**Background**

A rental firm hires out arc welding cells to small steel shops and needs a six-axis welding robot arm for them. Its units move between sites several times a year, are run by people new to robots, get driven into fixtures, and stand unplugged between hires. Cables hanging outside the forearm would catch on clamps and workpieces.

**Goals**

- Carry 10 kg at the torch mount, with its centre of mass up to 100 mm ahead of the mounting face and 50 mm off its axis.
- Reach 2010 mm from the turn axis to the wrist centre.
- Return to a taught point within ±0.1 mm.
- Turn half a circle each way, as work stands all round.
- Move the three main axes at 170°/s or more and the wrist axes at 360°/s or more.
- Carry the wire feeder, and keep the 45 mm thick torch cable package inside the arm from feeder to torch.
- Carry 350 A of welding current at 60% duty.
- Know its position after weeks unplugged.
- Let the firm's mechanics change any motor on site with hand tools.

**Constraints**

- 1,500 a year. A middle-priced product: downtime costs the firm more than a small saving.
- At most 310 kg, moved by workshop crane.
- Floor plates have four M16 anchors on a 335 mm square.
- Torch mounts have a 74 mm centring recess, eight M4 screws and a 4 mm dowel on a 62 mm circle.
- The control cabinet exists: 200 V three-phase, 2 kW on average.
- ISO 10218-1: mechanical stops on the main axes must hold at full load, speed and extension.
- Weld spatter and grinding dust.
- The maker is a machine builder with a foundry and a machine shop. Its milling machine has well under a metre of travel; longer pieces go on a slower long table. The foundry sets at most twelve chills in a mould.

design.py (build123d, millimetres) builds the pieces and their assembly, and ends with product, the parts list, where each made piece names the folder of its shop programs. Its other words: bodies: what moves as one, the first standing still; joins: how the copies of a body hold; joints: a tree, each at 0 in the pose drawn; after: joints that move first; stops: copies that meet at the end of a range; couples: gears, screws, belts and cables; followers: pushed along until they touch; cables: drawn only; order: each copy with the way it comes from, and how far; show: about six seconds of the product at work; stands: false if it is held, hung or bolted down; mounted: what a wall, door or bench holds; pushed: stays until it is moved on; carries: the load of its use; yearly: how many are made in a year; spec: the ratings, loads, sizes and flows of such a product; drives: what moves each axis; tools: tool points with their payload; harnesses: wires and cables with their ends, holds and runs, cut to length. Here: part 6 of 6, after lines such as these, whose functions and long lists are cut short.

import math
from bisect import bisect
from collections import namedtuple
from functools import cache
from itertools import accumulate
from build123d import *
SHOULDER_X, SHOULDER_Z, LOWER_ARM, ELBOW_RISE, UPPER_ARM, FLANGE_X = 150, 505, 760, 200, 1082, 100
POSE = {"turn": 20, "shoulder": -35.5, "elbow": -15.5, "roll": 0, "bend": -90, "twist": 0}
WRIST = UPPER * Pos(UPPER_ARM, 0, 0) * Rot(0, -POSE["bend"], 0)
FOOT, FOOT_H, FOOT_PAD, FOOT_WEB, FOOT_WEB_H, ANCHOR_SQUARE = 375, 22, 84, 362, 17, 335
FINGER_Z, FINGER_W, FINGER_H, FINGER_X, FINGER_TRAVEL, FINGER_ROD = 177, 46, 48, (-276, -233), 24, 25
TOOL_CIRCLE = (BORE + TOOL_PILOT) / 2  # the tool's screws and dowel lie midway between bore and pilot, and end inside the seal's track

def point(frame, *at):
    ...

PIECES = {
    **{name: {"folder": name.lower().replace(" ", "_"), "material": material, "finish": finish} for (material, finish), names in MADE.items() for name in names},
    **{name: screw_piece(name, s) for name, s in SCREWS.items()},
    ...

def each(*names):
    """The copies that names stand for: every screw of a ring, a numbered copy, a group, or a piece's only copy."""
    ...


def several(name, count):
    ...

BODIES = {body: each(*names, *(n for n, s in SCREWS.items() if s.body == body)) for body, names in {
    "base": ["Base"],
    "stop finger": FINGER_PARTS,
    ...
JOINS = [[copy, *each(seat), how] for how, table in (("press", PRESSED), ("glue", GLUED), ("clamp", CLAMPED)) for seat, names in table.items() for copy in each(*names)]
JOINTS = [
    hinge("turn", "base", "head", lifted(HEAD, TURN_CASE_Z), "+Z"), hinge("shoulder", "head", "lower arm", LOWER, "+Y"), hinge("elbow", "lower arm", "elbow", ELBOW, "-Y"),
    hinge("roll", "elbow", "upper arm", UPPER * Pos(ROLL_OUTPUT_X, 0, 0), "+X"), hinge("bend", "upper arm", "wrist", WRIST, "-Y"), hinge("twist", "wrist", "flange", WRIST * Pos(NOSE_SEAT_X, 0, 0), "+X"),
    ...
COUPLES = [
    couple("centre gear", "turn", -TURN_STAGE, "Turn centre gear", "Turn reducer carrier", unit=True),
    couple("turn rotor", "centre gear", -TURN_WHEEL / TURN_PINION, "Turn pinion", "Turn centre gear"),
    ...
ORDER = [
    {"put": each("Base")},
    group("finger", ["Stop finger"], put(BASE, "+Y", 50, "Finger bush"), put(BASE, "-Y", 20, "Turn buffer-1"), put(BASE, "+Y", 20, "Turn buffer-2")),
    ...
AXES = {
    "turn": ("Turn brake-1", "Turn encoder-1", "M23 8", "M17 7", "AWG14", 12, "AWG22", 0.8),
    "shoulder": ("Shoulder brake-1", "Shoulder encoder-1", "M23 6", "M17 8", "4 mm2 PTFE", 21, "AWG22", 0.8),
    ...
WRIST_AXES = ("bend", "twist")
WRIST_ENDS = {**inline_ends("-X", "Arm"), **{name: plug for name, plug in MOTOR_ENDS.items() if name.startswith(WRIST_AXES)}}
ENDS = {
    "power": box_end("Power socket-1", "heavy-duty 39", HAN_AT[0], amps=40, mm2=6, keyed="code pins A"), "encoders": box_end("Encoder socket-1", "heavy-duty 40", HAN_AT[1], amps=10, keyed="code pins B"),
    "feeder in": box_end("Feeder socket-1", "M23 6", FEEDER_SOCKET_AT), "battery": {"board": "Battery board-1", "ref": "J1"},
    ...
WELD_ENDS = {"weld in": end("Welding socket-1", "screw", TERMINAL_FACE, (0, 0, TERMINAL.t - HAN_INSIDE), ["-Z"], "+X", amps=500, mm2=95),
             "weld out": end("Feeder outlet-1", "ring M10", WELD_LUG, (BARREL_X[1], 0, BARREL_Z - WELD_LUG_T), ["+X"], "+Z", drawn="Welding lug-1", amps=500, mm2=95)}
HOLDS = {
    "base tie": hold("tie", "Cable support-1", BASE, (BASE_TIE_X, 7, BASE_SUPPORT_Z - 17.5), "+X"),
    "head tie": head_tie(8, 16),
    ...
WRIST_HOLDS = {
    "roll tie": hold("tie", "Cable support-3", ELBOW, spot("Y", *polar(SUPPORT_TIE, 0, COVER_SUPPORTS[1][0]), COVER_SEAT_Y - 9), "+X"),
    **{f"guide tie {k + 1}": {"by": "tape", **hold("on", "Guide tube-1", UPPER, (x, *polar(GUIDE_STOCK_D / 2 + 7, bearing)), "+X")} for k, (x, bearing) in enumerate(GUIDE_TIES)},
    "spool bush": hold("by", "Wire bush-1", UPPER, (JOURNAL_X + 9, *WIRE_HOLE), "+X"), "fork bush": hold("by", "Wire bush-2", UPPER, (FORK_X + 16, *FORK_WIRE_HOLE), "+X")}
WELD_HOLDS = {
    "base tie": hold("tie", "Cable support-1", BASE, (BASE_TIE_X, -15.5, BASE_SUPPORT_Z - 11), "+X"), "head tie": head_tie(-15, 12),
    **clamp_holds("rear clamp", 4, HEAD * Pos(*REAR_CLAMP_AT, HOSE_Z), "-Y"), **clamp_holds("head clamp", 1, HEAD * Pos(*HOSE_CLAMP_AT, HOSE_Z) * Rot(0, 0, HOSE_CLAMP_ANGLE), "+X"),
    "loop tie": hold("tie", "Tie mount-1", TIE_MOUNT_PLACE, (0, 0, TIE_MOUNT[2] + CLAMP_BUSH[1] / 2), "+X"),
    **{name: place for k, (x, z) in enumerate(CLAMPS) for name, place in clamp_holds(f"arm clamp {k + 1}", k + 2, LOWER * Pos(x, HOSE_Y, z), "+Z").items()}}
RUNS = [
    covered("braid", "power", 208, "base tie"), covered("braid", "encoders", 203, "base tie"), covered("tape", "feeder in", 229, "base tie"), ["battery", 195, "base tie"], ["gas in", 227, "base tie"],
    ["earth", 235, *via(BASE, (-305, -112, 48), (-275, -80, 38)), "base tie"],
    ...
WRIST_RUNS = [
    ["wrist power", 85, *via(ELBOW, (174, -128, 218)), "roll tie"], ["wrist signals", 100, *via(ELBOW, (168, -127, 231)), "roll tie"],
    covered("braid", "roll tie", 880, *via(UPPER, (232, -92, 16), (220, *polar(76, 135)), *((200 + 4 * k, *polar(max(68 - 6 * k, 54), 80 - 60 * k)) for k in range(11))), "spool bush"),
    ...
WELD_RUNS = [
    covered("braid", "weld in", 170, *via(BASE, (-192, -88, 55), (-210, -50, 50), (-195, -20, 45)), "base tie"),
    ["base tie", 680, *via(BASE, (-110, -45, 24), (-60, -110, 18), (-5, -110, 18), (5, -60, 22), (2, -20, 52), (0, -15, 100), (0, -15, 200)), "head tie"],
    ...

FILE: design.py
def motor_wires(axis, first, last):
    """Phases, earth and brake between two ends, each given with the number of pins before them."""
    power, brake = AXES[axis][4:6], AXES[axis][6:]
    cores = [("U", "red", *power), ("V", "white", *power), ("W", "blue", *power), ("PE", "green-yellow", power[0], 0), ("brake +", "orange", *brake), ("brake -", "black", *brake)]
    return [[net if net == "PE" else f"{axis} {net}", *(f"{name}.{before + pin + 1}" for name, before in (first, last)), f"{size} flex 600 V {colour}", amps]
            for pin, (net, colour, size, amps) in enumerate(cores)]


def battery_wires(axis, first, last):
    cores = [(f"BAT{list(AXES).index(axis) + 1}", "violet"), ("GND", "grey")]
    return [[net, *(f"{name}.{before + pin + 1}" for name, before in (first, last)), f"AWG26 flex {colour}", 0.001] for pin, (net, colour) in enumerate(cores)]


# Each encoder has two thin screened pairs. Their drain wires are crimped into one contact in every plug, from the controller's earth to the encoder's frame; the battery's two ways follow it.
ENCODER_CORES = [("5V", "red", 0.1), ("0V", "black", 0.1), ("data +", "blue", 0.02), ("data -", "white", 0.02), ("screen", "drain", 0)]
ENCODER_WAYS, ENCODER_PAIRS = len(ENCODER_CORES), ((1, 2, 5), (3, 4, 5))


def encoder_pairs(axis, first, last):
    cores = [[f"{axis} {net}", *(str(before + pin + 1) for _, before in (first, last)), colour, amps] for pin, (net, colour, amps) in enumerate(ENCODER_CORES)]
    return [{"kind": "1x2x0.14 PTFE screened robot cable", "d": 2.8, "from": first[0], "to": last[0], "cores": [cores[pin - 1] for pin in pins]} for pins in ENCODER_PAIRS]


def arm_end(axis, kind, before=0):
    """Where the arm's harness ends for an axis: at its motor or encoder, or at an inline plug."""
    if axis in WRIST_AXES:
        plug, ways = ("wrist power", 6) if kind == "motor" else ("wrist signals", ENCODER_WAYS + 2)
        return plug, ways * WRIST_AXES.index(axis) + before
    return f"{axis} {kind}", before


WIRES = [
    *(wire for k, axis in enumerate(AXES) for wire in motor_wires(axis, ("power", 6 * k), arm_end(axis, "motor")) + battery_wires(axis, ("battery", 2 * k), arm_end(axis, "encoder", ENCODER_WAYS))),
    *([net, f"feeder in.{pin + 1}", f"feeder.{pin + 1}", size, amps] for pin, (net, size, amps) in enumerate(
        [("feed +", "AWG18 flex red", 4), ("feed -", "AWG18 flex black", 4), ("valve +", "AWG22 flex yellow", 0.3), ("valve -", "AWG22 flex brown", 0.3)])),
    ["PE", "power.37", "earth.1", "AWG14 green-yellow"], ["PE", "power.38", "base earth.1", "4 mm2 flex green-yellow"], ["PE", "power.39", "arm earth.1", "AWG14 flex green-yellow"]]
CABLES = [*(pair for k, axis in enumerate(AXES) for pair in encoder_pairs(axis, ("encoders", ENCODER_WAYS * k), arm_end(axis, "encoder"))),
          {"kind": "PU hose 8x5", "d": 8, "from": "gas in", "to": "gas out"}]
WRIST_WIRES = [wire for axis in WRIST_AXES
               for wire in motor_wires(axis, arm_end(axis, "motor"), (f"{axis} motor", 0)) + battery_wires(axis, arm_end(axis, "encoder", ENCODER_WAYS), (f"{axis} encoder", ENCODER_WAYS))]
WRIST_CABLES = [pair for axis in WRIST_AXES for pair in encoder_pairs(axis, arm_end(axis, "encoder"), (f"{axis} encoder", 0))]
# The welding cable's 80 mm2 are eight fine-stranded cores, crimped together in one 95 mm2 barrel at each end.
WELD_CORES, WELD_AMPS = 8, 270
WELD_WIRES = [["weld", "weld in.1", "weld out.1", "10 mm2 flex PTFE black", WELD_AMPS / WELD_CORES] for _ in range(WELD_CORES)]

WELD_PATH = [((-27, 10, -12, 29, -54, -110), 1.3), ((-26, 17, -14, 33, -45, -110), 0.5), ((-14, 10, -23, 31, -39, -55), 0.6), ((-1, 7, -26, 24, -33, 0), 0.6),
             ((12, 9, -24, 14, -29, 55), 0.6), ((25, 16, -16, 2, -29, 110), 0.6), ((27, 4, -15, 0, -41, 110), 0.5), (POSE.values(), 1.3)]

product = {
    "name": "Six-axis arc welding robot, 10 kg, 2010 mm",
    "yearly": 1500,
    "pieces": PIECES, "bodies": BODIES, "joins": JOINS, "joints": JOINTS, "couples": COUPLES, "order": ORDER,
    "followers": [{"joint": "stop finger", "between": each("Stop finger", "Turning head"), "pushed": True}],
    "stops": [{"joint": "stop finger", "at": s * FINGER_TRAVEL, "between": each(buffer, "Stop block")} for s, buffer in zip((-1, 1), several("Turn buffer", 2))],
    # Ratings: the motor's torque through its gearing at 80%, or what the reducer or the wrist allows if that is less.
    "drives": [
        {"joint": "turn", "by": each("Turn stator", "Turn rotor"), "rated": 770, "peak": 2000, "speed": 197, "brake": True},
        {"joint": "shoulder", "by": each("Shoulder stator", "Shoulder rotor"), "rated": 1225, "peak": 3000, "speed": 190, "brake": True},
        {"joint": "elbow", "by": each("Elbow stator", "Elbow rotor"), "rated": 412, "peak": 900, "speed": 210, "brake": True},
        {"joint": "roll", "by": each("Roll stator", "Roll rotor"), "rated": 40, "peak": 110, "speed": 410, "brake": True},
        {"joint": "bend", "by": each("Wrist stator-1", "Wrist rotor-1"), "rated": 29, "peak": 56, "speed": 410, "brake": True},
        {"joint": "twist", "by": each("Wrist stator-2", "Wrist rotor-2"), "rated": 12, "peak": 30, "speed": 610, "brake": True, "with": "bend"}],
    "tools": [{"on": "Tool flange-1", "at": point(WRIST, FLANGE_X, 0, 0), "payload_kg": 10}],
    "harnesses": [{"name": "Arm", "after": "Twist plate screw-1", "ends": ENDS, "holds": HOLDS, "runs": RUNS, "wires": WIRES, "cables": CABLES},
                  {"name": "Wrist", "after": "Belt cover screw-1", "ends": WRIST_ENDS, "holds": WRIST_HOLDS, "runs": WRIST_RUNS, "wires": WRIST_WIRES, "cables": WRIST_CABLES},
                  {"name": "Welding cable", "after": "Terminal plate screw-1", "ends": WELD_ENDS, "holds": WELD_HOLDS, "runs": WELD_RUNS,
                   "wires": WELD_WIRES}],
    "stands": False, "mounted": each("Base", "Anchor bolt"),
    "carries": [{"on": each("Tool flange"), "newtons": 100}],
    "spec": {"grams": 280000, "volts": 200, "watts": 2000, "mates": [["Tool flange-1", f"PCD {TOOL_CIRCLE:g}"], ["Base-1", f"holes {ANCHOR_SQUARE}"]]},
    "show": [{"move": {axis: angle - POSE[axis] for axis, angle in zip(POSE, angles)}, "seconds": seconds, "steady": 2 <= k <= 5} for k, (angles, seconds) in enumerate(WELD_PATH)],
}
